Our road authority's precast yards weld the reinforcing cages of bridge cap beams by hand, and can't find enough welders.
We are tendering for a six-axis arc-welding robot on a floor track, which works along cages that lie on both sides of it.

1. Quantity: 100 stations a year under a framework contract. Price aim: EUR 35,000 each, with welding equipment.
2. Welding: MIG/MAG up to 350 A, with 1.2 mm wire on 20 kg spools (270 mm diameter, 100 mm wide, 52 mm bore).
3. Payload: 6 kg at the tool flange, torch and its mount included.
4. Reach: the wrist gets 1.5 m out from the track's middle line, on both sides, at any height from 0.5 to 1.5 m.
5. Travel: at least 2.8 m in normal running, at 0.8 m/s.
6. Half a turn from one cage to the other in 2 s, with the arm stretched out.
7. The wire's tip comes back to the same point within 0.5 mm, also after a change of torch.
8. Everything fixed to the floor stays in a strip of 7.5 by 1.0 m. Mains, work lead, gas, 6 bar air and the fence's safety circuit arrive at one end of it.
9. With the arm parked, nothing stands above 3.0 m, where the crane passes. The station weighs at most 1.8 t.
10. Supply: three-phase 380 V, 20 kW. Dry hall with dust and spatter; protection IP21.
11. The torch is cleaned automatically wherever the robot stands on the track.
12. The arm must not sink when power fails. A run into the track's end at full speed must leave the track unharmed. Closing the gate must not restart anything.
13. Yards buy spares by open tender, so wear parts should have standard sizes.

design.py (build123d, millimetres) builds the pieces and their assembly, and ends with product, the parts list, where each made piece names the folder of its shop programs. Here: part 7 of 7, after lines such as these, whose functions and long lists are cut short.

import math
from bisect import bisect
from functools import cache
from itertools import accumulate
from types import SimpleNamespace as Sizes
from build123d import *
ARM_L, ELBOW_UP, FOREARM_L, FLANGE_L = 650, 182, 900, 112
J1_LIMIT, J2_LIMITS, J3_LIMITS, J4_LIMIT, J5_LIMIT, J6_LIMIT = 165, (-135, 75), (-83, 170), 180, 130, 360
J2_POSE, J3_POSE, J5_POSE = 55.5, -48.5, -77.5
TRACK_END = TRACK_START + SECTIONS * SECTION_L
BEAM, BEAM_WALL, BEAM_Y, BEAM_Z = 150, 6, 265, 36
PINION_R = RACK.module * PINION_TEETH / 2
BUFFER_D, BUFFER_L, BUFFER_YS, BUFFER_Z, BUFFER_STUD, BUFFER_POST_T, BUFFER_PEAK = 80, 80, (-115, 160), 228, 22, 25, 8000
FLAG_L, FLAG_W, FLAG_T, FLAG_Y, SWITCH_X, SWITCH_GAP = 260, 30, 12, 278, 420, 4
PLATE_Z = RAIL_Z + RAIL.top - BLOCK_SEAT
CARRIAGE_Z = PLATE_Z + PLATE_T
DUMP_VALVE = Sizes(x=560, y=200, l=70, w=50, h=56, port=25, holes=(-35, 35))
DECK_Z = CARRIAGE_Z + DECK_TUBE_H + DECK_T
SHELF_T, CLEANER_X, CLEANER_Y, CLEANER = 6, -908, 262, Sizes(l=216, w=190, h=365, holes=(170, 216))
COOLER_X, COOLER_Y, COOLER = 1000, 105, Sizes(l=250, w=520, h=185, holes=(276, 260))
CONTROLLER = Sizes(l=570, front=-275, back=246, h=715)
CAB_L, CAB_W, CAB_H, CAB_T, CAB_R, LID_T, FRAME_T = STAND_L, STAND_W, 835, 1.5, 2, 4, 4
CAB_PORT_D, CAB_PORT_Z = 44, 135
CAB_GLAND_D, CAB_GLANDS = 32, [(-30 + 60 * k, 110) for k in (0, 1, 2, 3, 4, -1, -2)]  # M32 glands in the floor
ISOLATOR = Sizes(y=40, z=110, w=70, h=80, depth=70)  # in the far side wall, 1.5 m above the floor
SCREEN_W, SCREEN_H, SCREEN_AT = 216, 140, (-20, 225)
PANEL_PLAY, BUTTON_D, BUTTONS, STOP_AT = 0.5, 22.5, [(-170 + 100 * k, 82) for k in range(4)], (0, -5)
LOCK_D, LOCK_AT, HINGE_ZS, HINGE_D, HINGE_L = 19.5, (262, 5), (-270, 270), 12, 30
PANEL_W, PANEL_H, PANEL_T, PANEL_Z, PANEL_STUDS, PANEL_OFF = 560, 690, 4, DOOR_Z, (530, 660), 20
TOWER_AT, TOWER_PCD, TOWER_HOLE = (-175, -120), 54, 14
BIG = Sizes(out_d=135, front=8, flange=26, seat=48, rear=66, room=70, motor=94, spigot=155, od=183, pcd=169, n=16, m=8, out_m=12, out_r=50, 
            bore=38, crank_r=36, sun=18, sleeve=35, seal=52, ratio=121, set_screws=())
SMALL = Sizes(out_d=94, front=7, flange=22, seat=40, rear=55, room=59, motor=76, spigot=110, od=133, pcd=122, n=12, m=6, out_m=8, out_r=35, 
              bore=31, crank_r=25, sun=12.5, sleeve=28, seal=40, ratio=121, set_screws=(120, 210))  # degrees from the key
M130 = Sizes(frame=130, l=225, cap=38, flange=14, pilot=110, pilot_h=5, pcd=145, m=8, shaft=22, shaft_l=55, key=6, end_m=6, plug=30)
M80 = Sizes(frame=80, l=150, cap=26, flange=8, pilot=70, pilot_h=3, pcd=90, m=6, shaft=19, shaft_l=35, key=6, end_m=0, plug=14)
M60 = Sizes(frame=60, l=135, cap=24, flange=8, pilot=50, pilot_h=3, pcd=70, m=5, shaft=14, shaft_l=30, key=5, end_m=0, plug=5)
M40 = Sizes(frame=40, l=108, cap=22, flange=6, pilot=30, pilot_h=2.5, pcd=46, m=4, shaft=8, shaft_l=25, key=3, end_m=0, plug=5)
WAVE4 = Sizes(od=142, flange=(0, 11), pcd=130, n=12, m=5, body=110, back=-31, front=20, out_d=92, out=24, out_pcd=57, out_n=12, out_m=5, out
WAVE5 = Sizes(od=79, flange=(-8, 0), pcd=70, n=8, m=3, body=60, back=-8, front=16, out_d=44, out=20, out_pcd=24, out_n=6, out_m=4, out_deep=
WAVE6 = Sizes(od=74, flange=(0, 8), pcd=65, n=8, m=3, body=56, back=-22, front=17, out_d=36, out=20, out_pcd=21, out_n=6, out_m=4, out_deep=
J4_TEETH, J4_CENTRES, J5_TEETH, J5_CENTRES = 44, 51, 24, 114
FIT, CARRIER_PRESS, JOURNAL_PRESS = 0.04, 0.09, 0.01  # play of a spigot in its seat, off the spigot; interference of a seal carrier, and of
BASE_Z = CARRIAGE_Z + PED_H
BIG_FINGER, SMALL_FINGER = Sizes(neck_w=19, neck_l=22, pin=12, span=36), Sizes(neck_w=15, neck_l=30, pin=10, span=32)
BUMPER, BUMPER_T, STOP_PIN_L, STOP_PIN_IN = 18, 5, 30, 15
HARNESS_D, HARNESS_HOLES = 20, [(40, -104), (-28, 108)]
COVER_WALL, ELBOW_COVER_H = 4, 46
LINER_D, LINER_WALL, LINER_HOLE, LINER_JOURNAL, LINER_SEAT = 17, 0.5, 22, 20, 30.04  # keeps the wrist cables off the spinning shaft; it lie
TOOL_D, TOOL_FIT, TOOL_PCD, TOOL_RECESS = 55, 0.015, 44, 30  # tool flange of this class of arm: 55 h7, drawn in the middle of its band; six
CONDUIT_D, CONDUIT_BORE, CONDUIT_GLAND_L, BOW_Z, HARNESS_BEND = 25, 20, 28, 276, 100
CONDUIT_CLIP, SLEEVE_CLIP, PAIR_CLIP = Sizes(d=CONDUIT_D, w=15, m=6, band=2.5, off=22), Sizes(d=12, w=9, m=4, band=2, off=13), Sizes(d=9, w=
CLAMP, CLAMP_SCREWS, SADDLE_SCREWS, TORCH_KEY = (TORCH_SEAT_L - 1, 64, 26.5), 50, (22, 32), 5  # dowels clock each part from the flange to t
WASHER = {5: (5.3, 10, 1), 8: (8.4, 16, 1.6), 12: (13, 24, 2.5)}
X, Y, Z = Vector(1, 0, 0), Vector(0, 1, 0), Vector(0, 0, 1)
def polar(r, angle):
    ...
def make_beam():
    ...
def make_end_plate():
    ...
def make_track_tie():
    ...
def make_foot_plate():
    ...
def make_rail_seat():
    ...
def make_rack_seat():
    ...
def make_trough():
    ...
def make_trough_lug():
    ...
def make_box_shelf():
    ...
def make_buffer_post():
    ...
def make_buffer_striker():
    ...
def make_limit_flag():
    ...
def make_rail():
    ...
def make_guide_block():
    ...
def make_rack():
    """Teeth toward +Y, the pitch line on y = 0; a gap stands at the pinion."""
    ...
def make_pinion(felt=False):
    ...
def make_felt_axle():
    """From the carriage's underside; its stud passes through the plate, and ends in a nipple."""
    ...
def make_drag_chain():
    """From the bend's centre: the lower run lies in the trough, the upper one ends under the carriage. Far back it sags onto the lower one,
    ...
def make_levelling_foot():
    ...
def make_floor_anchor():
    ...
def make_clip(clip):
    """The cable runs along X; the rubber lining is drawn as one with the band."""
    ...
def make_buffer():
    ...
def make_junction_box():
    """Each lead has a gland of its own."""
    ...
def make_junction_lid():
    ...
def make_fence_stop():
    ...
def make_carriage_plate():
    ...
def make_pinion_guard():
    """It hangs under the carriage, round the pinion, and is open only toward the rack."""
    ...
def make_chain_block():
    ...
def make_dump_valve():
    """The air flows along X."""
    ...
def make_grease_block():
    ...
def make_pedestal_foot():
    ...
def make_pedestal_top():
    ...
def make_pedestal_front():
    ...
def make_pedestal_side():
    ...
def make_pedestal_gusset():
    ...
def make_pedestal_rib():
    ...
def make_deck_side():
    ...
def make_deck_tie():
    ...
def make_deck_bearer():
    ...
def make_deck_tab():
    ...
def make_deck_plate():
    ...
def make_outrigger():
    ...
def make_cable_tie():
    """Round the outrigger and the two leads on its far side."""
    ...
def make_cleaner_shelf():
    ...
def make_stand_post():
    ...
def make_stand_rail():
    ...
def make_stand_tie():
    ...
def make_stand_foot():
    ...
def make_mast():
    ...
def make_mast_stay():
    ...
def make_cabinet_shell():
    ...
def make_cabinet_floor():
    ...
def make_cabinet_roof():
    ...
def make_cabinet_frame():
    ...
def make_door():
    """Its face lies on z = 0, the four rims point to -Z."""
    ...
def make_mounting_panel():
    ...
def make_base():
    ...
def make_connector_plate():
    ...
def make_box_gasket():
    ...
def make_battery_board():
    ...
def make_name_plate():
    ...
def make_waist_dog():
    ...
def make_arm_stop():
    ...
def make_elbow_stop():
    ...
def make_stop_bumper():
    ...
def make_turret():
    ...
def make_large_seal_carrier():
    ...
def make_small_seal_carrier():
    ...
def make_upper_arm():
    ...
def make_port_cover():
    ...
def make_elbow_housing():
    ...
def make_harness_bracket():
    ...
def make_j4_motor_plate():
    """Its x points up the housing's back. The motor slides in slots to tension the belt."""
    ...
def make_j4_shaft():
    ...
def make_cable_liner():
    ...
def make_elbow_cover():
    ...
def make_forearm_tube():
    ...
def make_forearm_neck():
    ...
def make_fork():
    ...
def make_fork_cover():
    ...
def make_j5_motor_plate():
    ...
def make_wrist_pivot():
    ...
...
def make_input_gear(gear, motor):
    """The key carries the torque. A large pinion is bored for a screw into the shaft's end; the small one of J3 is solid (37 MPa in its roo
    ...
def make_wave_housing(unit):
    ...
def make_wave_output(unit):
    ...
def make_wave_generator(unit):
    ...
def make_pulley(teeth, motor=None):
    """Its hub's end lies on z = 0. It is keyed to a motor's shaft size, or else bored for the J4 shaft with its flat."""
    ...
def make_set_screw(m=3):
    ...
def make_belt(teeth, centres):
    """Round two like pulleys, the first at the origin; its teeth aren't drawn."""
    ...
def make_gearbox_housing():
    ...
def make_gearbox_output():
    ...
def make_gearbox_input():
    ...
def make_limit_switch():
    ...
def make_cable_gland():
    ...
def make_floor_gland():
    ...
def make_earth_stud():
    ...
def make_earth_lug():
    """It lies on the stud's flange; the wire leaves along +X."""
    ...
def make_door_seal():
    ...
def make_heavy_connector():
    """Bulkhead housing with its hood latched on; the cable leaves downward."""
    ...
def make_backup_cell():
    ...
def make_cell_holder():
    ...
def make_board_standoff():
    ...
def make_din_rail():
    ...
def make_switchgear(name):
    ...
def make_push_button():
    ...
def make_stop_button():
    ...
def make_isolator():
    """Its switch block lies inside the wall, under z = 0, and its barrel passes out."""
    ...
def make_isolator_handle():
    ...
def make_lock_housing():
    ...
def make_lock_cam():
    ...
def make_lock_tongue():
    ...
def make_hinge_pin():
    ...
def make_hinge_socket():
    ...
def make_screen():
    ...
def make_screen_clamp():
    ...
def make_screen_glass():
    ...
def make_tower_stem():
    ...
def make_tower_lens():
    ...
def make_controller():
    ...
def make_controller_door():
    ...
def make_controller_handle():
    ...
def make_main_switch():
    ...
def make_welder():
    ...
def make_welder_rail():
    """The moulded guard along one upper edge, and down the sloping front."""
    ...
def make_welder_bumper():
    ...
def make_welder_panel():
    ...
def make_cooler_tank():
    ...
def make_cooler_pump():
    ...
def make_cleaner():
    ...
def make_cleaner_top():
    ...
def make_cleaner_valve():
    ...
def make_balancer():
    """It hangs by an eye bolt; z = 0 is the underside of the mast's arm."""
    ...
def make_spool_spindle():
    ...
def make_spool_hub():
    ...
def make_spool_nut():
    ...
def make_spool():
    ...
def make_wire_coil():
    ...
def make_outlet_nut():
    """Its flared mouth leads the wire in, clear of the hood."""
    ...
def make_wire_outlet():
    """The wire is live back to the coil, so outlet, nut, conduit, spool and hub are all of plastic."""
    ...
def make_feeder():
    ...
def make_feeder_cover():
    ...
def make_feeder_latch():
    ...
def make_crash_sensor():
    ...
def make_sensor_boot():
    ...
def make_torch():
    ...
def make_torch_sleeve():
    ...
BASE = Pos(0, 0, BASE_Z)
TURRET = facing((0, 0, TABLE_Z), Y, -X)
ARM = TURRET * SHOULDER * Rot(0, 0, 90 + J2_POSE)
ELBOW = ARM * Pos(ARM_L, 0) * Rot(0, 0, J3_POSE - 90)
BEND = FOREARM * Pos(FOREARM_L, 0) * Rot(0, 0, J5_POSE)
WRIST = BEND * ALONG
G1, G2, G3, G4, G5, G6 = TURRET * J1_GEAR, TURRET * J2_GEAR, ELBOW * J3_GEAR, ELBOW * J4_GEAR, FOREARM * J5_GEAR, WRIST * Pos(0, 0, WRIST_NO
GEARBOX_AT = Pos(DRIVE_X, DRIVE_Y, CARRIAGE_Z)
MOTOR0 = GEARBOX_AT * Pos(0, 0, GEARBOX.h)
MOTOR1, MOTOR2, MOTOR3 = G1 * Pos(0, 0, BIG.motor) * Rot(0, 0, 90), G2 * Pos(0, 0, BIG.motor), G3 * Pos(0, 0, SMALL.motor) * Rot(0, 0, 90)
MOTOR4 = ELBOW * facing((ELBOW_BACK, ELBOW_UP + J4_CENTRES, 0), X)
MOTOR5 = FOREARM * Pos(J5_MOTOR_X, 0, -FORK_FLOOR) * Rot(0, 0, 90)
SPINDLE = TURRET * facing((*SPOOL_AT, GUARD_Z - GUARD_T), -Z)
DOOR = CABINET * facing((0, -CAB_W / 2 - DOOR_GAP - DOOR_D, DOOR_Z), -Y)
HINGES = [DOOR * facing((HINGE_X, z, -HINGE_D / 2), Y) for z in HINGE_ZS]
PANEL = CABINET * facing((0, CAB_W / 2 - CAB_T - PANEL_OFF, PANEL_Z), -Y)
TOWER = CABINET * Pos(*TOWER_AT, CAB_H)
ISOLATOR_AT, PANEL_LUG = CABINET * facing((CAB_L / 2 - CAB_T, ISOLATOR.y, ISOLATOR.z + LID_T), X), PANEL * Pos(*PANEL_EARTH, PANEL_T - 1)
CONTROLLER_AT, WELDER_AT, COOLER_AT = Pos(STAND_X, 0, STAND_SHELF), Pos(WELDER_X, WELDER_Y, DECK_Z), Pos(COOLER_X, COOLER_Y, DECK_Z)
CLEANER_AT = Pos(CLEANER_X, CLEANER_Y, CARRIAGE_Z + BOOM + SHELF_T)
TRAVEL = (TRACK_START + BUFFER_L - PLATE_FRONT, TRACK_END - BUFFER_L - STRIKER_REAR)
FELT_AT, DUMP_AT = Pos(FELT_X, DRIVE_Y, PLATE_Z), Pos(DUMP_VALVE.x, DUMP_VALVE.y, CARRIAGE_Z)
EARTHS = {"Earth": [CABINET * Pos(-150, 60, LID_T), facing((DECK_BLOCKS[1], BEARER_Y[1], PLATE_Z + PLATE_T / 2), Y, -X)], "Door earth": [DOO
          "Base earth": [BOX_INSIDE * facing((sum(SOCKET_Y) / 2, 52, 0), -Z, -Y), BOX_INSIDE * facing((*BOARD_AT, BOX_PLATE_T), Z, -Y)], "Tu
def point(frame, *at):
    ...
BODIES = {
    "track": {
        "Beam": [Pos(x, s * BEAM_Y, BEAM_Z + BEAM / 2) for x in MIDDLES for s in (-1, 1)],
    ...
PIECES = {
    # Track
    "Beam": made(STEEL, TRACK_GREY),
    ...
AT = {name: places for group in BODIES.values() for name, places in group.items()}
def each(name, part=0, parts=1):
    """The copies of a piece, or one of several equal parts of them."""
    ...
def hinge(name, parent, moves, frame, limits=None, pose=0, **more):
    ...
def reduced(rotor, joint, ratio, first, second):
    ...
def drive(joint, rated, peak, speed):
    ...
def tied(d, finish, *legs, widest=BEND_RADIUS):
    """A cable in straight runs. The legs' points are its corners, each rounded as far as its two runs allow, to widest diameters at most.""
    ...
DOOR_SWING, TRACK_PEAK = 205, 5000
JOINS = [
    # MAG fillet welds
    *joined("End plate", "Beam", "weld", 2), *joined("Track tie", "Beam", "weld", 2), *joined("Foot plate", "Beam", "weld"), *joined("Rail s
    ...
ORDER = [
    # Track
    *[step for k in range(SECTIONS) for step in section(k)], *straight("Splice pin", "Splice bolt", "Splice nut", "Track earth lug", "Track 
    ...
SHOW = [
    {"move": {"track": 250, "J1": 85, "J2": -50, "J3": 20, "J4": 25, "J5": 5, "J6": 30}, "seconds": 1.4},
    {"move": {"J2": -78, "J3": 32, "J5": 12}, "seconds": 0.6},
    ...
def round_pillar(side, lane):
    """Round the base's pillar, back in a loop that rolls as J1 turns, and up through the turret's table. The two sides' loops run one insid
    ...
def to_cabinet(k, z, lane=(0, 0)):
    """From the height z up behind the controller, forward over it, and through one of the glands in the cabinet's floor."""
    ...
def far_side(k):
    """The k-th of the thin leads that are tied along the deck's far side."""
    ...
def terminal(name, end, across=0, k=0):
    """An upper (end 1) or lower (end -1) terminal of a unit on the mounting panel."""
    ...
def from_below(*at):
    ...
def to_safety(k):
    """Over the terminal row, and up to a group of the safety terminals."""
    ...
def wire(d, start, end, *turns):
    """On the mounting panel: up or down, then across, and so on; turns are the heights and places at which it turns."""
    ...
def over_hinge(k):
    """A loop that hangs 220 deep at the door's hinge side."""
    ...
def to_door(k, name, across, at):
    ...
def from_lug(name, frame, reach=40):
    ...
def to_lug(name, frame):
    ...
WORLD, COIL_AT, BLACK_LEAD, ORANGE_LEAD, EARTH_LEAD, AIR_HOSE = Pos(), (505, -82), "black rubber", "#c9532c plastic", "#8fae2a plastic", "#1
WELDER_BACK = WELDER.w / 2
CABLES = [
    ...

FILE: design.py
    *[tied(7, BLACK_LEAD, *start, ("carriage", WORLD, (1500, *far_side(k)), (1900, *far_side(k)), (1980, far_side(k)[0], DECK_Z + 30)), to_cabinet(4, DECK_Z + 90, polar(5, 90 * k)),
           to_safety(2 + k) if k else from_below("Terminal row", -1, 96)) for k, start in enumerate((
        [("carriage", COOLER_AT, (0, COOLER.w / 2, COOLER.h + 60), (0, COOLER.w / 2 + 40, COOLER.h + 60), (0, COOLER.w / 2 + 40, 0))],
        [("carriage", CLEANER_AT, (CLEANER.l / 2, 60, 40), (CLEANER.l / 2 + 60, 60, 40)), ("carriage", WORLD, (-660, 302, 300), (300, 302, 300), (660, *far_side(1)))],
        [("carriage", WORLD, (SWITCH_X, FLAG_Y + 11, PLATE_Z - 20), (SWITCH_X, FLAG_Y + 50, PLATE_Z - 20), (640, *far_side(2)))],
        [("carriage", DUMP_AT, (15, 15, DUMP_VALVE.h + 25), (15, 120, DUMP_VALVE.h + 25)), ("carriage", WORLD, (620, 445, 340), (700, *far_side(3)))]))],
    tied(8, BLACK_LEAD, ("carriage", CONTROLLER_AT, (-170, CONTROLLER.back, 60), (-170, CONTROLLER.back + 60, 60)), ("carriage", WELDER_AT, (110, WELDER_BACK + 60, 300), (110, WELDER_BACK, 300))),
    # Earth wires, green and yellow, 10 mm2
    tied(6, EARTH_LEAD, from_lug("carriage", EARTHS["Earth"][0]), from_below("Terminal row", -1, -124)),
    tied(6, EARTH_LEAD, from_lug("carriage", EARTHS["Earth"][1], 34), ("carriage", WORLD, (1955, 440, DECK_Z)), to_cabinet(2, DECK_Z + 150, (5, 0)), from_below("Terminal row", -1, 15)),
    tied(6, EARTH_LEAD, ("carriage", PANEL, terminal("Terminal row", 1, -124), (-44, -185, 26), (-44, -185, 140)), *over_hinge(6), ("door", DOOR, (-230, -130, -60)), to_lug("door", EARTHS["Door earth"][0])),
    tied(6, EARTH_LEAD, from_lug("track", EARTHS["Track earth"][0], BEAM_Z + BEAM / 2 - 23.5), ("track", WORLD, (TRACK_END + 250, BEAM_Y, 3))),
    tied(6, EARTH_LEAD, from_lug("carriage", PANEL_LUG, 14), from_below("Terminal row", -1, -124)),
    tied(6, EARTH_LEAD, from_lug("carriage", EARTHS["Base earth"][1], BASE_Z + 50 - CARRIAGE_Z), ("carriage", WORLD, (330, 270, CARRIAGE_Z + 4), (420, 350, CARRIAGE_Z + 4), (600, *far_side(4)), (1930, *far_side(4))),
         to_cabinet(2, DECK_Z + 210, (1, -7)), from_below("Terminal row", -1, 30)),
    tied(6, EARTH_LEAD, from_lug("carriage", EARTHS["Base earth"][0], 22), ("carriage", BASE, (195, -20, 101), (175, 0, 90)), *round_pillar(1, (0, 0)),
            ("turret", TURRET, (HARNESS_HOLES[1][0], 34, HARNESS_HOLES[1][1]), (-80, 34, 105), (-120, 34, 45), (-120, 34, -45)), to_lug("turret", EARTHS["Turret earth"][0]), widest=HARNESS_BEND / 6),
    # On the mounting panel: mains, then 220 V, then 24 V
    tied(8, BLACK_LEAD, ("carriage", PANEL, terminal("Terminal row", 1, -108), (-28, -175, 26), (-28, -175, 190)), ("carriage", ISOLATOR_AT, *[(0, -ISOLATOR.h / 2 - y, z - ISOLATOR.depth / 2) for y, z in ((35, -80), (35, 0), (0, 0))])),
    tied(8, BLACK_LEAD, ("carriage", ISOLATOR_AT, *[(0, ISOLATOR.h / 2 + y, -ISOLATOR.depth / 2) for y in (0, 130)]), ("carriage", PANEL, (-100, -146, 120), (-100, 113, 60)), from_below("Main breaker", -1)),
    wire(8, terminal("Main breaker", 1), terminal("Welder breaker", 1, -12), 335),
    wire(5, terminal("Welder breaker", 1, 12), terminal("Controller breaker", 1, -12), 290), wire(6, terminal("Welder breaker", -1), terminal("Terminal row", 1, -50), 130, -75, -130),
    wire(5, terminal("Controller breaker", -1), terminal("Mains filter", 1), 70, -135, -100), wire(5, terminal("Mains filter", -1), terminal("Contactor", -1), -340, -120, 145),
    wire(5, terminal("Contactor", 1, 10), terminal("Contactor", 1, -10, 1), 300),
    wire(4, terminal("Controller breaker", 1, 12), terminal("Auxiliary breaker", 1), 285), wire(4, terminal("Auxiliary breaker", -1), terminal("Terminal row", 1, 82), 120, 135, -80),
    wire(4, terminal("Terminal row", 1, 68), terminal("Power supply", -1), -115),
    wire(3, terminal("Power supply", 1), terminal("Line PLC", 1, -70), 85), wire(3, terminal("Line PLC", 1, 70), terminal("Safety relay", -1), 95), wire(5, terminal("Line PLC", -1, 80), terminal("Terminal row", 1, 117), -90),
    *[wire(3, terminal("Safety relay", 1, 8 - 16 * k), terminal("Contactor", 1, 22, k), 330 - 15 * k) for k in (0, 1)],
    *[wire(5, terminal("Safety terminals", 1, 30 + 18 * k), terminal("Safety relay", -1, 8 + 14 * k), 60 + 60 * k) for k in (0, 1)],  # the relay's inputs, and its instant outputs
    wire(3, terminal("Contactor", -1, 22), terminal("Contactor", -1, -22, 1), 155), wire(3, terminal("Contactor", -1, 22, 1), terminal("Safety relay", -1, -22), 145),  # the mirror contacts, back to the relay
    wire(3, terminal("Safety terminals", 1, -45), terminal("Line PLC", 1, 84), 60),  # the start button, and the cleaner's signals
    to_door(0, "Line PLC", 7, SCREEN_AT), to_door(1, "Safety relay", 0, STOP_AT), *[to_door(2 + k, "Line PLC", 14 * k - 63, at) for k, at in enumerate(BUTTONS)],
    tied(5, BLACK_LEAD, ("carriage", PANEL, terminal("Line PLC", 1, 42), (72, 70, 44), (72, 70, 150)), ("carriage", TOWER, (0, 0, -60), (0, 0, 200))),
]


def copies(piece, name):
    return [place * piece for place in AT[name]]


if __name__ == "__main__":
    assembly = Compound(children=[
        *copies(make_beam(), "Beam"),  # Beam
        *copies(make_end_plate(), "End plate"),  # End plate
        *copies(make_track_tie(), "Track tie"),  # Track tie
        *copies(make_foot_plate(), "Foot plate"),  # Foot plate
        *copies(make_rail_seat(), "Rail seat"),  # Rail seat
        *copies(make_rack_seat(), "Rack seat"),  # Rack seat
        *copies(make_levelling_foot(), "Levelling foot"),  # Levelling foot
        *copies(make_nut(16), "Jack nut"),  # Jack nut
        *copies(make_floor_anchor(), "Floor anchor"),  # Floor anchor
        *copies(make_nut(16), "Anchor nut"),  # Anchor nut
        *copies(make_dowel(12, 40), "Splice pin"),  # Splice pin
        *copies(make_screw(12, 60), "Splice bolt"),  # Splice bolt
        *copies(make_lock_nut(12), "Splice nut"),  # Splice nut
        *copies(make_buffer_post(), "Buffer post"),  # Buffer post
        *copies(make_screw(12, 65), "Post bolt"),  # Post bolt
        *copies(make_lock_nut(12), "Post nut"),  # Post nut
        *copies(make_buffer(), "Buffer"),  # Buffer
        *copies(make_limit_flag(), "Limit flag"),  # Limit flag
        *copies(make_box_shelf(), "Box shelf"),  # Box shelf
        *copies(make_trough(), "Trough"),  # Trough
        *copies(make_trough_lug(), "Trough lug"),  # Trough lug
        *copies(make_screw(5, 16), "Trough screw"),  # Trough screw
        *copies(make_rail(), "Rail"),  # Rail
        *copies(make_screw(8, 25), "Rail screw"),  # Rail screw
        *copies(make_rack(), "Rack"),  # Rack
        *copies(make_screw(8, 30), "Rack screw"),  # Rack screw
        *copies(make_drag_chain(), "Drag chain"),  # Drag chain
        *copies(make_screw(6, 16), "Chain anchor screw"),  # Chain anchor screw
        *copies(make_junction_box(), "Track junction box"),  # Track junction box
        *copies(make_junction_lid(), "Junction box lid"),  # Junction box lid
        *copies(make_screw(6, 12), "Track box screw"),  # Track box screw
        *copies(make_lock_nut(6), "Trough nut"),  # Trough nut
        *copies(make_earth_stud(), "Track earth stud"),  # Track earth stud
        *copies(make_earth_lug(), "Track earth lug"),  # Track earth lug
        *copies(make_lock_nut(6), "Track earth nut"),  # Track earth nut
        *copies(make_fence_stop(), "Fence stop button"),  # Fence stop button
        *copies(make_push_button(), "Reset button"),  # Reset button
        *copies(make_push_button(), "Start button"),  # Start button
        *copies(make_guide_block(), "Guide block"),  # Guide block
        *copies(make_grease_nipple(), "Block nipple"),  # Block nipple
        *copies(make_carriage_plate(), "Carriage plate"),  # Carriage plate
        *copies(make_buffer_striker(), "Buffer striker"),  # Buffer striker
        *copies(make_screw(8, 20), "Block screw"),  # Block screw
        *copies(make_chain_block(), "Chain block"),  # Chain block
        *copies(make_screw(8, 30), "Chain screw"),  # Chain screw
        *copies(make_screw(6, 20), "Chain ear screw"),  # Chain ear screw
        *copies(make_grease_block(), "Grease block"),  # Grease block
        *copies(make_screw(6, 30), "Grease block screw"),  # Grease block screw
        *copies(make_felt_axle(), "Felt axle"),  # Felt axle
        *copies(make_dump_valve(), "Dump valve"),  # Dump valve
        *copies(make_screw(6, 16), "Dump valve screw"),  # Dump valve screw
        *copies(make_limit_switch(), "Limit switch"),  # Limit switch
        *copies(make_screw(6, 20), "Switch screw"),  # Switch screw
        *copies(make_gearbox_housing(), "Gearbox"),  # Gearbox
        *copies(make_screw(8, 30), "Gearbox screw"),  # Gearbox screw
        *copies(make_gearbox_output(), "Gearbox output"),  # Gearbox output
        *copies(make_pinion(), "Pinion"),  # Pinion
        *copies(sleeve(8.4, 34, 3), "Pinion washer"),  # Pinion washer
        *copies(make_screw(8, 20), "Pinion screw"),  # Pinion screw
        *copies(make_pinion(felt=True), "Felt pinion"),  # Felt pinion
        *copies(make_pinion_guard(), "Pinion guard"),  # Pinion guard
        *copies(make_screw(6, 10), "Guard screw"),  # Guard screw
        *copies(make_gearbox_input(), "Gearbox input"),  # Gearbox input
        *copies(make_motor(M130), "Track motor"),  # Track motor
        *copies(make_motor_rotor(M130), "Track rotor"),  # Track rotor
        *copies(make_screw(8, 25), "Track motor screw"),  # Track motor screw
        *copies(make_pedestal_foot(), "Pedestal foot"),  # Pedestal foot
        *copies(make_pedestal_side(), "Pedestal side"),  # Pedestal side
        *copies(make_pedestal_front(), "Pedestal front"),  # Pedestal front
        *copies(make_pedestal_gusset(), "Pedestal gusset"),  # Pedestal gusset
        *copies(make_pedestal_rib(), "Pedestal rib"),  # Pedestal rib
        *copies(make_pedestal_top(), "Pedestal top"),  # Pedestal top
        *copies(make_dowel(8, 24), "Pedestal pin"),  # Pedestal pin
        *copies(make_screw(12, 40), "Pedestal screw"),  # Pedestal screw
        *copies(make_deck_side(), "Deck side"),  # Deck side
        *copies(make_deck_tie(), "Deck tie"),  # Deck tie
        *copies(make_deck_bearer(), "Deck bearer"),  # Deck bearer
        *copies(make_deck_tab(), "Deck tab"),  # Deck tab
        *copies(make_deck_plate(), "Deck plate"),  # Deck plate
        *copies(make_screw(8, 20), "Bearer screw"),  # Bearer screw
        *copies(make_screw(12, 30), "Tab screw"),  # Tab screw
        *copies(make_cooler_tank(), "Cooler tank"),  # Cooler tank
        *copies(make_cooler_pump(), "Cooler pump"),  # Cooler pump
        *copies(make_screw(6, 10), "Cooler screw"),  # Cooler screw
        *copies(make_welder(), "Welder"),  # Welder
        *copies(make_welder_rail(), "Welder rail"),  # Welder rail
        *copies(make_welder_bumper(), "Welder bumper"),  # Welder bumper
        *copies(make_welder_panel(), "Welder panel"),  # Welder panel
        *copies(make_screw(6, 10), "Welder screw"),  # Welder screw
        *copies(make_outrigger(), "Outrigger"),  # Outrigger
        *copies(make_screw(10, 25), "Outrigger screw"),  # Outrigger screw
        *copies(make_cable_tie(), "Cable tie"),  # Cable tie
        *copies(make_cleaner_shelf(), "Cleaner shelf"),  # Cleaner shelf
        *copies(make_cleaner(), "Cleaner"),  # Cleaner
        *copies(make_cleaner_top(), "Cleaner top"),  # Cleaner top
        *copies(make_cleaner_valve(), "Cleaner valve"),  # Cleaner valve
        *copies(make_screw(4, 10), "Cleaner top screw"),  # Cleaner top screw
        *copies(make_screw(4, 20), "Valve screw"),  # Valve screw
        *copies(make_screw(6, 10), "Cleaner screw"),  # Cleaner screw
        *copies(make_stand_foot(), "Stand foot"),  # Stand foot
        *copies(make_stand_post(), "Stand post"),  # Stand post
        *copies(make_stand_rail(), "Stand rail"),  # Stand rail
        *copies(make_stand_tie(), "Stand tie"),  # Stand tie
        *copies(make_mast_stay(), "Mast stay"),  # Mast stay
        *copies(make_mast(), "Mast"),  # Mast
        *copies(make_screw(6, 12), "Stand screw"),  # Stand screw
        *copies(make_mast_plug(), "Mast plug"),  # Mast plug
        *copies(make_balancer(), "Balancer"),  # Balancer
        *copies(make_lock_nut(6), "Balancer nut"),  # Balancer nut
        *copies(make_controller(), "Controller"),  # Controller
        *copies(make_controller_door(), "Controller door"),  # Controller door
        *copies(make_controller_handle(), "Controller handle"),  # Controller handle
        *copies(make_main_switch(), "Main switch"),  # Main switch
        *copies(make_screw(8, 12), "Controller screw"),  # Controller screw
        *copies(make_cabinet_floor(), "Cabinet floor"),  # Cabinet floor
        *copies(make_cabinet_shell(), "Cabinet shell"),  # Cabinet shell
        *copies(make_cabinet_frame(), "Cabinet frame"),  # Cabinet frame
        *copies(make_cabinet_roof(), "Cabinet roof"),  # Cabinet roof
        *copies(make_screw(8, 20), "Cabinet screw"),  # Cabinet screw
        *copies(make_lock_nut(8), "Cabinet nut"),  # Cabinet nut
        *copies(make_floor_gland(), "Floor gland"),  # Floor gland
        *copies(hexagon(41, 7, CAB_GLAND_D), "Gland nut"),  # Gland nut
        *copies(make_earth_stud(), "Earth stud"),  # Earth stud
        *copies(make_earth_lug(), "Earth lug"),  # Earth lug
        *copies(make_lock_nut(6), "Earth nut"),  # Earth nut
        *copies(make_door_seal(), "Door seal"),  # Door seal
        *copies(make_grommet(CAB_PORT_D, 4, CAB_T), "Side grommet"),  # Side grommet
        *copies(make_isolator(), "Isolator"),  # Isolator
        *copies(make_isolator_handle(), "Isolator handle"),  # Isolator handle
        *copies(make_hinge_pin(), "Hinge pin"),  # Hinge pin
        *copies(make_screw(4, 6), "Hinge screw"),  # Hinge screw
        *copies(sleeve(6.4, 12, PANEL_OFF), "Panel spacer"),  # Panel spacer
        *copies(make_screw(6, 35), "Panel screw"),  # Panel screw
        *copies(make_mounting_panel(), "Mounting panel"),  # Mounting panel
        *copies(make_lock_nut(6), "Panel nut"),  # Panel nut
        *copies(make_earth_lug(), "Panel earth lug"),  # Panel earth lug
        *copies(make_screw(6, 10), "Panel earth screw"),  # Panel earth screw
        *copies(make_din_rail(), "DIN rail"),  # DIN rail
        *copies(make_screw(4, 6), "DIN rail screw"),  # DIN rail screw
        *copies(make_switchgear("Main breaker"), "Main breaker"),  # Main breaker
        *copies(make_switchgear("Welder breaker"), "Welder breaker"),  # Welder breaker
        *copies(make_switchgear("Controller breaker"), "Controller breaker"),  # Controller breaker
        *copies(make_switchgear("Auxiliary breaker"), "Auxiliary breaker"),  # Auxiliary breaker
        *copies(make_switchgear("Contactor"), "Contactor"),  # Contactor
        *copies(make_switchgear("Safety relay"), "Safety relay"),  # Safety relay
        *copies(make_switchgear("Power supply"), "Power supply"),  # Power supply
        *copies(make_switchgear("Line PLC"), "Line PLC"),  # Line PLC
        *copies(make_switchgear("Mains filter"), "Mains filter"),  # Mains filter
        *copies(make_switchgear("Terminal row"), "Terminal row"),  # Terminal row
        *copies(make_switchgear("Safety terminals"), "Safety terminals"),  # Safety terminals
        *copies(make_screw(4, 8), "Switchgear screw"),  # Switchgear screw
        *copies(make_bush(TOWER_HOLE, LID_T, 10), "Roof bush"),  # Roof bush
        *copies(make_tower_stem(), "Tower stem"),  # Tower stem
        *copies(make_tower_lens(), "Green lamp"),  # Green lamp
        *copies(make_tower_lens(), "Amber lamp"),  # Amber lamp
        *copies(make_tower_lens(), "Red lamp"),  # Red lamp
        *copies(make_screw(4, 8), "Tower screw"),  # Tower screw
        *copies(make_door(), "Door"),  # Door
        *copies(make_hinge_socket(), "Hinge socket"),  # Hinge socket
        *copies(make_earth_stud(), "Door earth stud"),  # Door earth stud
        *copies(make_earth_lug(), "Door earth lug"),  # Door earth lug
        *copies(make_lock_nut(6), "Door earth nut"),  # Door earth nut
        *copies(make_screen(), "Screen"),  # Screen
        *copies(make_screen_glass(), "Screen glass"),  # Screen glass
        *copies(make_push_button(), "Push button"),  # Push button
        *copies(make_stop_button(), "Stop button"),  # Stop button
        *copies(hexagon(27, 4, 22), "Button nut"),  # Button nut
        *copies(make_screen_clamp(), "Screen clamp"),  # Screen clamp
        *copies(make_lock_housing(), "Lock housing"),  # Lock housing
        *copies(hexagon(24, 4, 19), "Lock nut"),  # Lock nut
        *copies(make_lock_cam(), "Lock cam"),  # Lock cam
        *copies(make_lock_tongue(), "Lock tongue"),  # Lock tongue
        *copies(make_screw(5, 8), "Tongue screw"),  # Tongue screw
        *copies(make_base(), "Base"),  # Base
        *copies(make_dowel(8, 24), "Base pin"),  # Base pin
        *copies(make_screw(16, 40), "Base bolt"),  # Base bolt
        *copies(make_name_plate(), "Name plate"),  # Name plate
        *copies(make_drain_nipple(), "Drain nipple"),  # Drain nipple
        *copies(make_drain_union(), "Drain union"),  # Drain union
        *copies(make_grease_plug(12, 10), "Union plug"),  # Union plug
        *copies(make_box_gasket(), "Box gasket"),  # Box gasket
        *copies(make_connector_plate(), "Connector plate"),  # Connector plate
        *copies(make_screw(6, 12), "Box screw"),  # Box screw
        *copies(make_heavy_connector(), "Heavy connector"),  # Heavy connector
        *copies(make_screw(4, 10), "Connector screw"),  # Connector screw
        *copies(make_earth_stud(), "Base earth stud"),  # Base earth stud
        *copies(make_earth_lug(), "Base earth lug"),  # Base earth lug
        *copies(make_lock_nut(6), "Base earth nut"),  # Base earth nut
        *copies(make_board_standoff(), "Board standoff"),  # Board standoff
        *copies(make_battery_board(), "Battery board"),  # Battery board
        *copies(make_screw(3, 6), "Board screw"),  # Board screw
        *copies(make_cell_holder(), "Cell holder"),  # Cell holder
        *copies(make_backup_cell(), "Backup cell"),  # Backup cell
        *copies(make_screw(3, 6), "Cell screw"),  # Cell screw
        *copies(make_arm_stop(), "Waist stop"),  # Waist stop
        *copies(make_screw(10, 25), "Waist stop screw"),  # Waist stop screw
        *copies(make_dowel(BIG_FINGER.pin, STOP_PIN_L), "Waist stop pin"),  # Waist stop pin
        *copies(make_stop_bumper(), "Waist bumper"),  # Waist bumper
        *copies(make_reducer_carrier(BIG), "J1 carrier"),  # J1 carrier
        *copies(make_screw(12, 40), "J1 output screw"),  # J1 output screw
        *copies(make_turret(), "Turret"),  # Turret
        *copies(make_waist_dog(), "Waist dog"),  # Waist dog
        *copies(make_screw(10, 40), "Dog screw"),  # Dog screw
        *copies(make_large_seal_carrier(), "Large seal carrier"),  # Large seal carrier
        *copies(make_shaft_seal(BIG.sleeve, BIG.seal, 7), "Large input seal"),  # Large input seal
        *copies(make_reducer_case(BIG), "J1 case"),  # J1 case
        *copies(make_reducer_case(BIG), "J2 case"),  # J2 case
        *copies(make_shaft_seal(BIG.out_d - FIT, BIG.spigot - 6, 8), "Large oil seal"),  # Large oil seal
        *copies(make_o_ring(152, 2), "Large O-ring"),  # Large O-ring
        *copies(make_screw(8, 35), "Large case screw"),  # Large case screw
        *copies(make_bush(HARNESS_D, 20, HARNESS_D - 1.6), "Harness bush"),  # Harness bush
        *copies(make_clip(CONDUIT_CLIP), "Conduit clip"),  # Conduit clip
        *copies(make_screw(6, 12), "Conduit clip screw"),  # Conduit clip screw
        *copies(make_grease_plug(), "Turret grease plug"),  # Turret grease plug
        *copies(make_motor(M130), "J1 motor"),  # J1 motor
        *copies(make_motor(M130), "J2 motor"),  # J2 motor
        *copies(make_screw(8, 25), "Large motor screw"),  # Large motor screw
        *copies(make_motor_rotor(M130), "J1 rotor"),  # J1 rotor
        *copies(make_input_gear(BIG, M130), "J1 input gear"),  # J1 input gear
        *copies(make_screw(6, 25), "J1 gear screw"),  # J1 gear screw

        *copies(make_motor_rotor(M130), "J2 rotor"),  # J2 rotor
        *copies(make_input_gear(BIG, M130), "J2 input gear"),  # J2 input gear
        *copies(make_screw(6, 25), "J2 gear screw"),  # J2 gear screw
        *copies(make_arm_stop(), "Shoulder stop"),  # Shoulder stop
        *copies(make_screw(10, 25), "Shoulder stop screw"),  # Shoulder stop screw
        *copies(make_dowel(BIG_FINGER.pin, STOP_PIN_L), "Shoulder stop pin"),  # Shoulder stop pin
        *copies(make_stop_bumper(), "Shoulder bumper"),  # Shoulder bumper
        *copies(make_spool_bar(), "Spool bar"),  # Spool bar
        *copies(make_spool_post(), "Spool post"),  # Spool post
        *copies(make_spool_guard(), "Spool guard"),  # Spool guard
        *copies(make_spool_hood(), "Spool hood"),  # Spool hood
        *copies(make_guard_liner(), "Guard liner"),  # Guard liner
        *copies(make_screw(8, 25), "Spool bar screw"),  # Spool bar screw
        *copies(make_earth_stud(), "Turret earth stud"),  # Turret earth stud
        *copies(make_earth_lug(), "Turret earth lug"),  # Turret earth lug
        *copies(make_lock_nut(6), "Turret earth nut"),  # Turret earth nut
        *copies(make_wire_outlet(), "Wire outlet"),  # Wire outlet
        *copies(make_outlet_nut(), "Outlet nut"),  # Outlet nut
        *copies(make_spool_spindle(), "Spool spindle"),  # Spool spindle
        *copies(make_screw(16, 25), "Spindle screw"),  # Spindle screw
        *copies(make_spool_hub(), "Spool hub"),  # Spool hub
        *copies(make_spool_nut(), "Spool nut"),  # Spool nut
        *copies(make_spool(), "Spool"),  # Spool
        *copies(make_wire_coil(), "Wire coil"),  # Wire coil
        *copies(make_upper_arm(), "Upper arm"),  # Upper arm
        *copies(make_reducer_carrier(BIG), "J2 carrier"),  # J2 carrier
        *copies(make_reducer_carrier(SMALL), "J3 carrier"),  # J3 carrier
        *copies(sleeve(*WASHER[12]), "J2 output washer"),  # J2 output washer
        *copies(make_screw(12, 40), "J2 output screw"),  # J2 output screw
        *copies(sleeve(*WASHER[8]), "J3 output washer"),  # J3 output washer
        *copies(make_screw(8, 30), "J3 output screw"),  # J3 output screw
        *copies(make_grease_plug(16, 10), "Drain plug"),  # Drain plug
        *copies(make_port_cover(), "Port cover"),  # Port cover
        *copies(make_conduit_gland(), "Port gland"),  # Port gland
        *copies(hexagon(30, 5, CONDUIT_D), "Port gland nut"),  # Port gland nut
        *copies(make_screw(4, 10), "Port screw"),  # Port screw
        *copies(make_elbow_housing(), "Elbow housing"),  # Elbow housing
        *copies(make_small_seal_carrier(), "Small seal carrier"),  # Small seal carrier
        *copies(make_shaft_seal(SMALL.sleeve, SMALL.seal, 7), "Small input seal"),  # Small input seal
        *copies(make_reducer_case(SMALL), "J3 case"),  # J3 case
        *copies(make_shaft_seal(SMALL.out_d - FIT, SMALL.spigot - 6, 8), "Small oil seal"),  # Small oil seal
        *copies(make_o_ring(107, 2), "Small O-ring"),  # Small O-ring
        *copies(make_screw(6, 30), "Small case screw"),  # Small case screw
        *copies(make_grease_plug(), "Elbow grease plug"),  # Elbow grease plug
        *copies(make_motor(M80), "J3 motor"),  # J3 motor
        *copies(make_screw(6, 16), "J3 motor screw"),  # J3 motor screw
        *copies(make_motor_rotor(M80), "J3 rotor"),  # J3 rotor
        *copies(make_input_gear(SMALL, M80), "J3 input gear"),  # J3 input gear
        *copies(make_set_screw(4), "J3 gear screw"),  # J3 gear screw
        *copies(make_elbow_stop(), "Elbow stop"),  # Elbow stop
        *copies(make_screw(10, 25), "Elbow stop screw"),  # Elbow stop screw
        *copies(make_dowel(SMALL_FINGER.pin, STOP_PIN_L), "Elbow stop pin"),  # Elbow stop pin
        *copies(make_stop_bumper(), "Elbow bumper"),  # Elbow bumper
        *copies(make_cable_gland(), "Cable gland"),  # Cable gland
        *copies(make_harness_bracket(), "Harness bracket"),  # Harness bracket
        *copies(make_screw(8, 35), "Harness bracket screw"),  # Harness bracket screw
        *copies(make_lock_nut(8), "Harness bracket nut"),  # Harness bracket nut
        *copies(make_conduit_gland(), "Elbow gland"),  # Elbow gland
        *copies(hexagon(30, 5, CONDUIT_D), "Elbow gland nut"),  # Elbow gland nut
        *copies(make_wave_housing(WAVE4), "J4 housing"),  # J4 housing
        *copies(make_screw(5, 20), "J4 housing screw"),  # J4 housing screw
        *copies(make_wave_generator(WAVE4), "J4 wave generator"),  # J4 wave generator
        *copies(make_j4_shaft(), "J4 shaft"),  # J4 shaft
        *copies(make_screw(3, 12), "J4 shaft screw"),  # J4 shaft screw
        *copies(sleeve(25, 28.8, 7), "J4 bearing inner"),  # J4 bearing inner
        *copies(sleeve(29.2, 37, 7), "J4 bearing outer"),  # J4 bearing outer
        *copies(make_pulley(J4_TEETH), "J4 pulley"),  # J4 pulley
        *copies(make_set_screw(), "J4 pulley screw"),  # J4 pulley screw
        *copies(make_j4_motor_plate(), "J4 motor plate"),  # J4 motor plate
        *copies(make_dowel(5, 16), "J4 plate pin"),  # J4 plate pin
        *copies(make_screw(5, 20), "J4 plate screw"),  # J4 plate screw
        *copies(make_clip(SLEEVE_CLIP), "Sleeve clip"),  # Sleeve clip
        *copies(make_screw(4, 8), "Sleeve clip screw"),  # Sleeve clip screw
        *copies(make_motor(M60, tapped=True), "J4 motor"),  # J4 motor
        *copies(make_screw(5, 16), "J4 motor screw"),  # J4 motor screw
        *copies(make_motor_rotor(M60), "J4 rotor"),  # J4 rotor
        *copies(make_pulley(J4_TEETH, M60), "J4 motor pulley"),  # J4 motor pulley
        *copies(make_set_screw(), "J4 motor pulley screw"),  # J4 motor pulley screw
        *copies(make_belt(J4_TEETH, J4_CENTRES), "J4 belt"),  # J4 belt
        *copies(make_elbow_cover(), "Elbow cover"),  # Elbow cover
        *copies(make_screw(4, 25), "Elbow cover screw"),  # Elbow cover screw
        *copies(make_grommet(LINER_HOLE, LINER_D - 0.5, COVER_WALL), "Liner grommet"),  # Liner grommet
        *copies(sleeve(17, 21.2, 7), "Liner bearing inner"),  # Liner bearing inner
        *copies(sleeve(21.6, 30, 7), "Liner bearing outer"),  # Liner bearing outer
        *copies(make_cable_liner(), "Cable liner"),  # Cable liner
        *copies(make_feeder_plate(), "Feeder plate"),  # Feeder plate
        *copies(make_screw(6, 16), "Feeder plate screw"),  # Feeder plate screw
        *copies(make_feeder(), "Feeder"),  # Feeder
        *copies(make_screw(4, 10), "Feeder cover screw"),  # Feeder cover screw
        *copies(make_feeder_cover(), "Feeder cover"),  # Feeder cover
        *copies(make_feeder_latch(), "Feeder latch"),  # Feeder latch
        *copies(make_screw(6, 16), "Feeder screw"),  # Feeder screw
        *copies(make_wave_output(WAVE4), "J4 output"),  # J4 output
        *copies(make_forearm_tube(), "Forearm tube"),  # Forearm tube
        *copies(make_grease_plug(), "Collar plug"),  # Collar plug
        *copies(sleeve(*WASHER[5]), "J4 output washer"),  # J4 output washer
        *copies(make_screw(5, 20), "J4 output screw"),  # J4 output screw
        *copies(make_forearm_neck(), "Forearm neck"),  # Forearm neck
        *copies(make_dowel(4, 16), "Neck pin"),  # Neck pin
        *copies(make_screw(5, 20), "Neck screw"),  # Neck screw
        *copies(make_fork(), "Fork"),  # Fork
        *copies(make_dowel(4, 16), "Fork pin"),  # Fork pin
        *copies(make_screw(5, 20), "Fork screw"),  # Fork screw
        *copies(make_wave_housing(WAVE5), "J5 housing"),  # J5 housing
        *copies(make_screw(3, 16), "J5 housing screw"),  # J5 housing screw
        *copies(make_wave_generator(WAVE5), "J5 wave generator"),  # J5 wave generator
        *copies(make_pulley(J5_TEETH, M40), "J5 pulley"),  # J5 pulley
        *copies(make_set_screw(), "J5 pulley screw"),  # J5 pulley screw
        *copies(make_j5_motor_plate(), "J5 motor plate"),  # J5 motor plate
        *copies(make_screw(4, 12), "J5 plate screw"),  # J5 plate screw
        *copies(make_motor(M40), "J5 motor"),  # J5 motor
        *copies(make_screw(4, 10), "J5 motor screw"),  # J5 motor screw
        *copies(make_motor_rotor(M40), "J5 rotor"),  # J5 rotor
        *copies(make_pulley(J5_TEETH, M40), "J5 motor pulley"),  # J5 motor pulley
        *copies(make_set_screw(), "J5 motor pulley screw"),  # J5 motor pulley screw
        *copies(make_belt(J5_TEETH, J5_CENTRES), "J5 belt"),  # J5 belt
        *copies(make_wrist_pivot(), "Wrist pivot"),  # Wrist pivot
        *copies(make_screw(4, 12), "Pivot screw"),  # Pivot screw
        *copies(make_clip(PAIR_CLIP), "Fork clip"),  # Fork clip
        *copies(make_screw(4, 8), "Fork clip screw"),  # Fork clip screw
        *copies(sleeve(25, 28.8, 7), "J5 bearing inner"),  # J5 bearing inner
        *copies(make_fork_cover(), "Fork cover"),  # Fork cover
        *copies(make_screw(4, 20), "Fork cover screw"),  # Fork cover screw
        *copies(make_wrist_housing(), "Wrist housing"),  # Wrist housing
        *copies(make_wrist_tube(), "Wrist tube"),  # Wrist tube
        *copies(make_wave_output(WAVE5), "J5 output"),  # J5 output
        *copies(make_screw(4, 14), "J5 output screw"),  # J5 output screw
        *copies(sleeve(29.2, 37, 7), "J5 bearing outer"),  # J5 bearing outer
        *copies(make_wave_housing(WAVE6), "J6 housing"),  # J6 housing
        *copies(make_screw(3, 16), "J6 housing screw"),  # J6 housing screw
        *copies(make_motor(M40), "J6 motor"),  # J6 motor
        *copies(make_screw(4, 12), "J6 motor screw"),  # J6 motor screw
        *copies(make_motor_rotor(M40), "J6 rotor"),  # J6 rotor
        *copies(make_wave_generator(WAVE6), "J6 wave generator"),  # J6 wave generator
        *copies(make_wrist_cap(), "Wrist cap"),  # Wrist cap
        *copies(make_screw(3, 12), "Cap screw"),  # Cap screw
        *copies(make_wave_output(WAVE6), "J6 output"),  # J6 output
        *copies(make_tool_flange(), "Tool flange"),  # Tool flange
        *copies(make_dowel(4, 16), "Flange pin"),  # Flange pin
        *copies(make_screw(4, 12), "J6 output screw"),  # J6 output screw
        *copies(make_sensor_adapter(), "Sensor adapter"),  # Sensor adapter
        *copies(make_screw(4, 16), "Adapter screw"),  # Adapter screw
        *copies(make_crash_sensor(), "Crash sensor"),  # Crash sensor
        *copies(make_sensor_boot(), "Sensor boot"),  # Sensor boot
        *copies(make_dowel(4, 12), "Sensor pin"),  # Sensor pin
        *copies(make_screw(4, 16), "Sensor screw"),  # Sensor screw
        *copies(make_torch_bracket(), "Torch bracket"),  # Torch bracket
        *copies(make_dowel(4, 16), "Bracket pin"),  # Bracket pin
        *copies(make_screw(5, 25), "Bracket screw"),  # Bracket screw
        *copies(make_clamp_saddle(), "Clamp saddle"),  # Clamp saddle
        *copies(make_dowel(4, 16), "Saddle pin"),  # Saddle pin
        *copies(make_diamond_pin(4, 16), "Diamond pin"),  # Diamond pin
        *copies(make_dowel(TORCH_KEY, 12), "Torch key pin"),  # Torch key pin
        *copies(make_screw(5, 25), "Saddle screw"),  # Saddle screw
        *copies(make_clamp_cap(), "Clamp cap"),  # Clamp cap
        *copies(make_screw(5, 45), "Clamp screw"),  # Clamp screw
        *copies(make_torch(), "Torch"),  # Torch
        *copies(make_torch_sleeve(), "Torch sleeve"),  # Torch sleeve
    ])
    product = {
        "name": "Six-axis arc-welding robot on a floor track",
        "yearly": 100,
        "pieces": {name: {**entry, "folder": entry["folder"] or name.lower().replace(" ", "_")} if "folder" in entry else entry for name, entry in PIECES.items()},
        "bodies": {name: [copy for piece in pieces for copy in each(piece)] for name, pieces in BODIES.items()},
        "joins": JOINS,
        "joints": [
            {"name": "track", "type": "slide", "on": "track", "moves": "carriage", "at": [0, 0, PLATE_Z], "axis": list(X), "range": list(TRAVEL)},
            hinge("pinion", "carriage", "pinion", GEARBOX_AT),
            hinge("felt pinion", "carriage", "felt pinion", FELT_AT),
            hinge("track rotor", "carriage", "track rotor", MOTOR0),
            hinge("J1", "carriage", "turret", G1, (-J1_LIMIT, J1_LIMIT)),  # the arm's ranges are the controller's; the pads of the hard stops of J1 to J3 lie 0.5 to 2 degrees further
            hinge("J1 rotor", "turret", "J1 rotor", MOTOR1),
            hinge("J2", "turret", "upper arm", ARM, J2_LIMITS, J2_POSE),
            hinge("J2 rotor", "turret", "J2 rotor", MOTOR2),
            hinge("J3", "upper arm", "elbow", ELBOW, J3_LIMITS, J3_POSE),
            hinge("J3 rotor", "elbow", "J3 rotor", MOTOR3),
            hinge("J4", "elbow", "forearm", G4, (-J4_LIMIT, J4_LIMIT)),
            hinge("J4 input", "elbow", "J4 input", G4),
            hinge("J4 rotor", "elbow", "J4 rotor", MOTOR4),
            hinge("J5", "forearm", "wrist", BEND, (-J5_LIMIT, J5_LIMIT), J5_POSE),
            hinge("J5 input", "forearm", "J5 input", G5),
            hinge("J5 rotor", "forearm", "J5 rotor", MOTOR5),
            hinge("J6", "wrist", "flange", G6, (-J6_LIMIT, J6_LIMIT)),
            hinge("J6 rotor", "wrist", "J6 rotor", G6),
            hinge("spool", "turret", "spool", SPINDLE, holds_by=["Spool hub-1", "Spool spindle-1"]),
            hinge("lock", "door", "lock", DOOR * Pos(*LOCK_AT), holds_by=["Lock cam-1", "Lock housing-1"]),  # it turns a quarter, between stops inside its housing
            hinge("door", "carriage", "door", HINGES[0], (-DOOR_SWING, 0), after={"lock": 90}, holds_by="hand", lifts_off=True),
        ],
        "stops": [{"joint": "track", "at": TRAVEL[0], "between": ["Buffer striker-1", "Buffer-1"]}, {"joint": "track", "at": TRAVEL[1], "between": ["Buffer striker-3", "Buffer-3"]}],
        "couples": [
            *[reduced(name, "track", -round(math.degrees(1 / PINION_R), 6), name.capitalize(), "Rack") for name in ("pinion", "felt pinion")],
            reduced("track rotor", "pinion", 10, "Gearbox input", "Gearbox output"),
            reduced("J1 rotor", "J1", -BIG.ratio, "J1 input gear", "J1 carrier"),
            reduced("J2 rotor", "J2", -BIG.ratio, "J2 input gear", "J2 carrier"),
            reduced("J3 rotor", "J3", SMALL.ratio, "J3 input gear", "J3 carrier"),
            reduced("J4 input", "J4", -WAVE4.ratio, "J4 wave generator", "J4 output"),
            {"follows": "J4 rotor", "drive": "J4 input", "between": ["J4 motor pulley-1", "J4 pulley-1"], "belt": "J4 belt-1"},
            reduced("J5 input", "J5", -WAVE5.ratio, "J5 wave generator", "J5 output"),
            {"follows": "J5 rotor", "drive": "J5 input", "between": ["J5 motor pulley-1", "J5 pulley-1"], "belt": "J5 belt-1"},
            reduced("J6 rotor", "J6", -WAVE6.ratio, "J6 wave generator", "J6 output"),
        ],
        # The lesser of the reducer's rating and the motor's torque times ratio and efficiency
        "drives": [drive("track", 1900, TRACK_PEAK, 800), drive("J1", 600, 1500, 175), drive("J2", 600, 1500, 175), drive("J3", 232, 610, 185), drive("J4", 63, 137, 330), drive("J5", 18, 43, 360), drive("J6", 7, 23, 600)],
        "tools": [{"on": "Tool flange-1", "at": point(WRIST, 0, 0, FLANGE_L), "payload_kg": 6}],  # the torch and its mount are part of this load
        "slings": [["Drag chain-1", "track", "carriage"]],  # a link chain whose bend rolls along the trough, and never comes taut
        "stands": False,  # it is anchored to the floor, against the arm's and the carriage's braking
        "mounted": each("Floor anchor"),
        "tolerances": {"Tool flange": {"features": [{"at": [(TOOL_D - TOOL_FIT) / 2, 0, FLANGE_L - 3], "size": [-TOOL_FIT, TOOL_FIT]}]}},
        "cables": CABLES,
        "order": ORDER,
        "show": SHOW,
        # The mass is an estimate: 810 kg in motion and 790 in the track. The louvres and the welder set the IP number
        "spec": {"grams": 1600000, "volts": 380, "watts": 20000, "ip": 21, "loads": [{"on": "Buffer post-1", "newtons": BUFFER_PEAK, "way": list(-X), "at": point(AT["Buffer"][0])}]},
    }
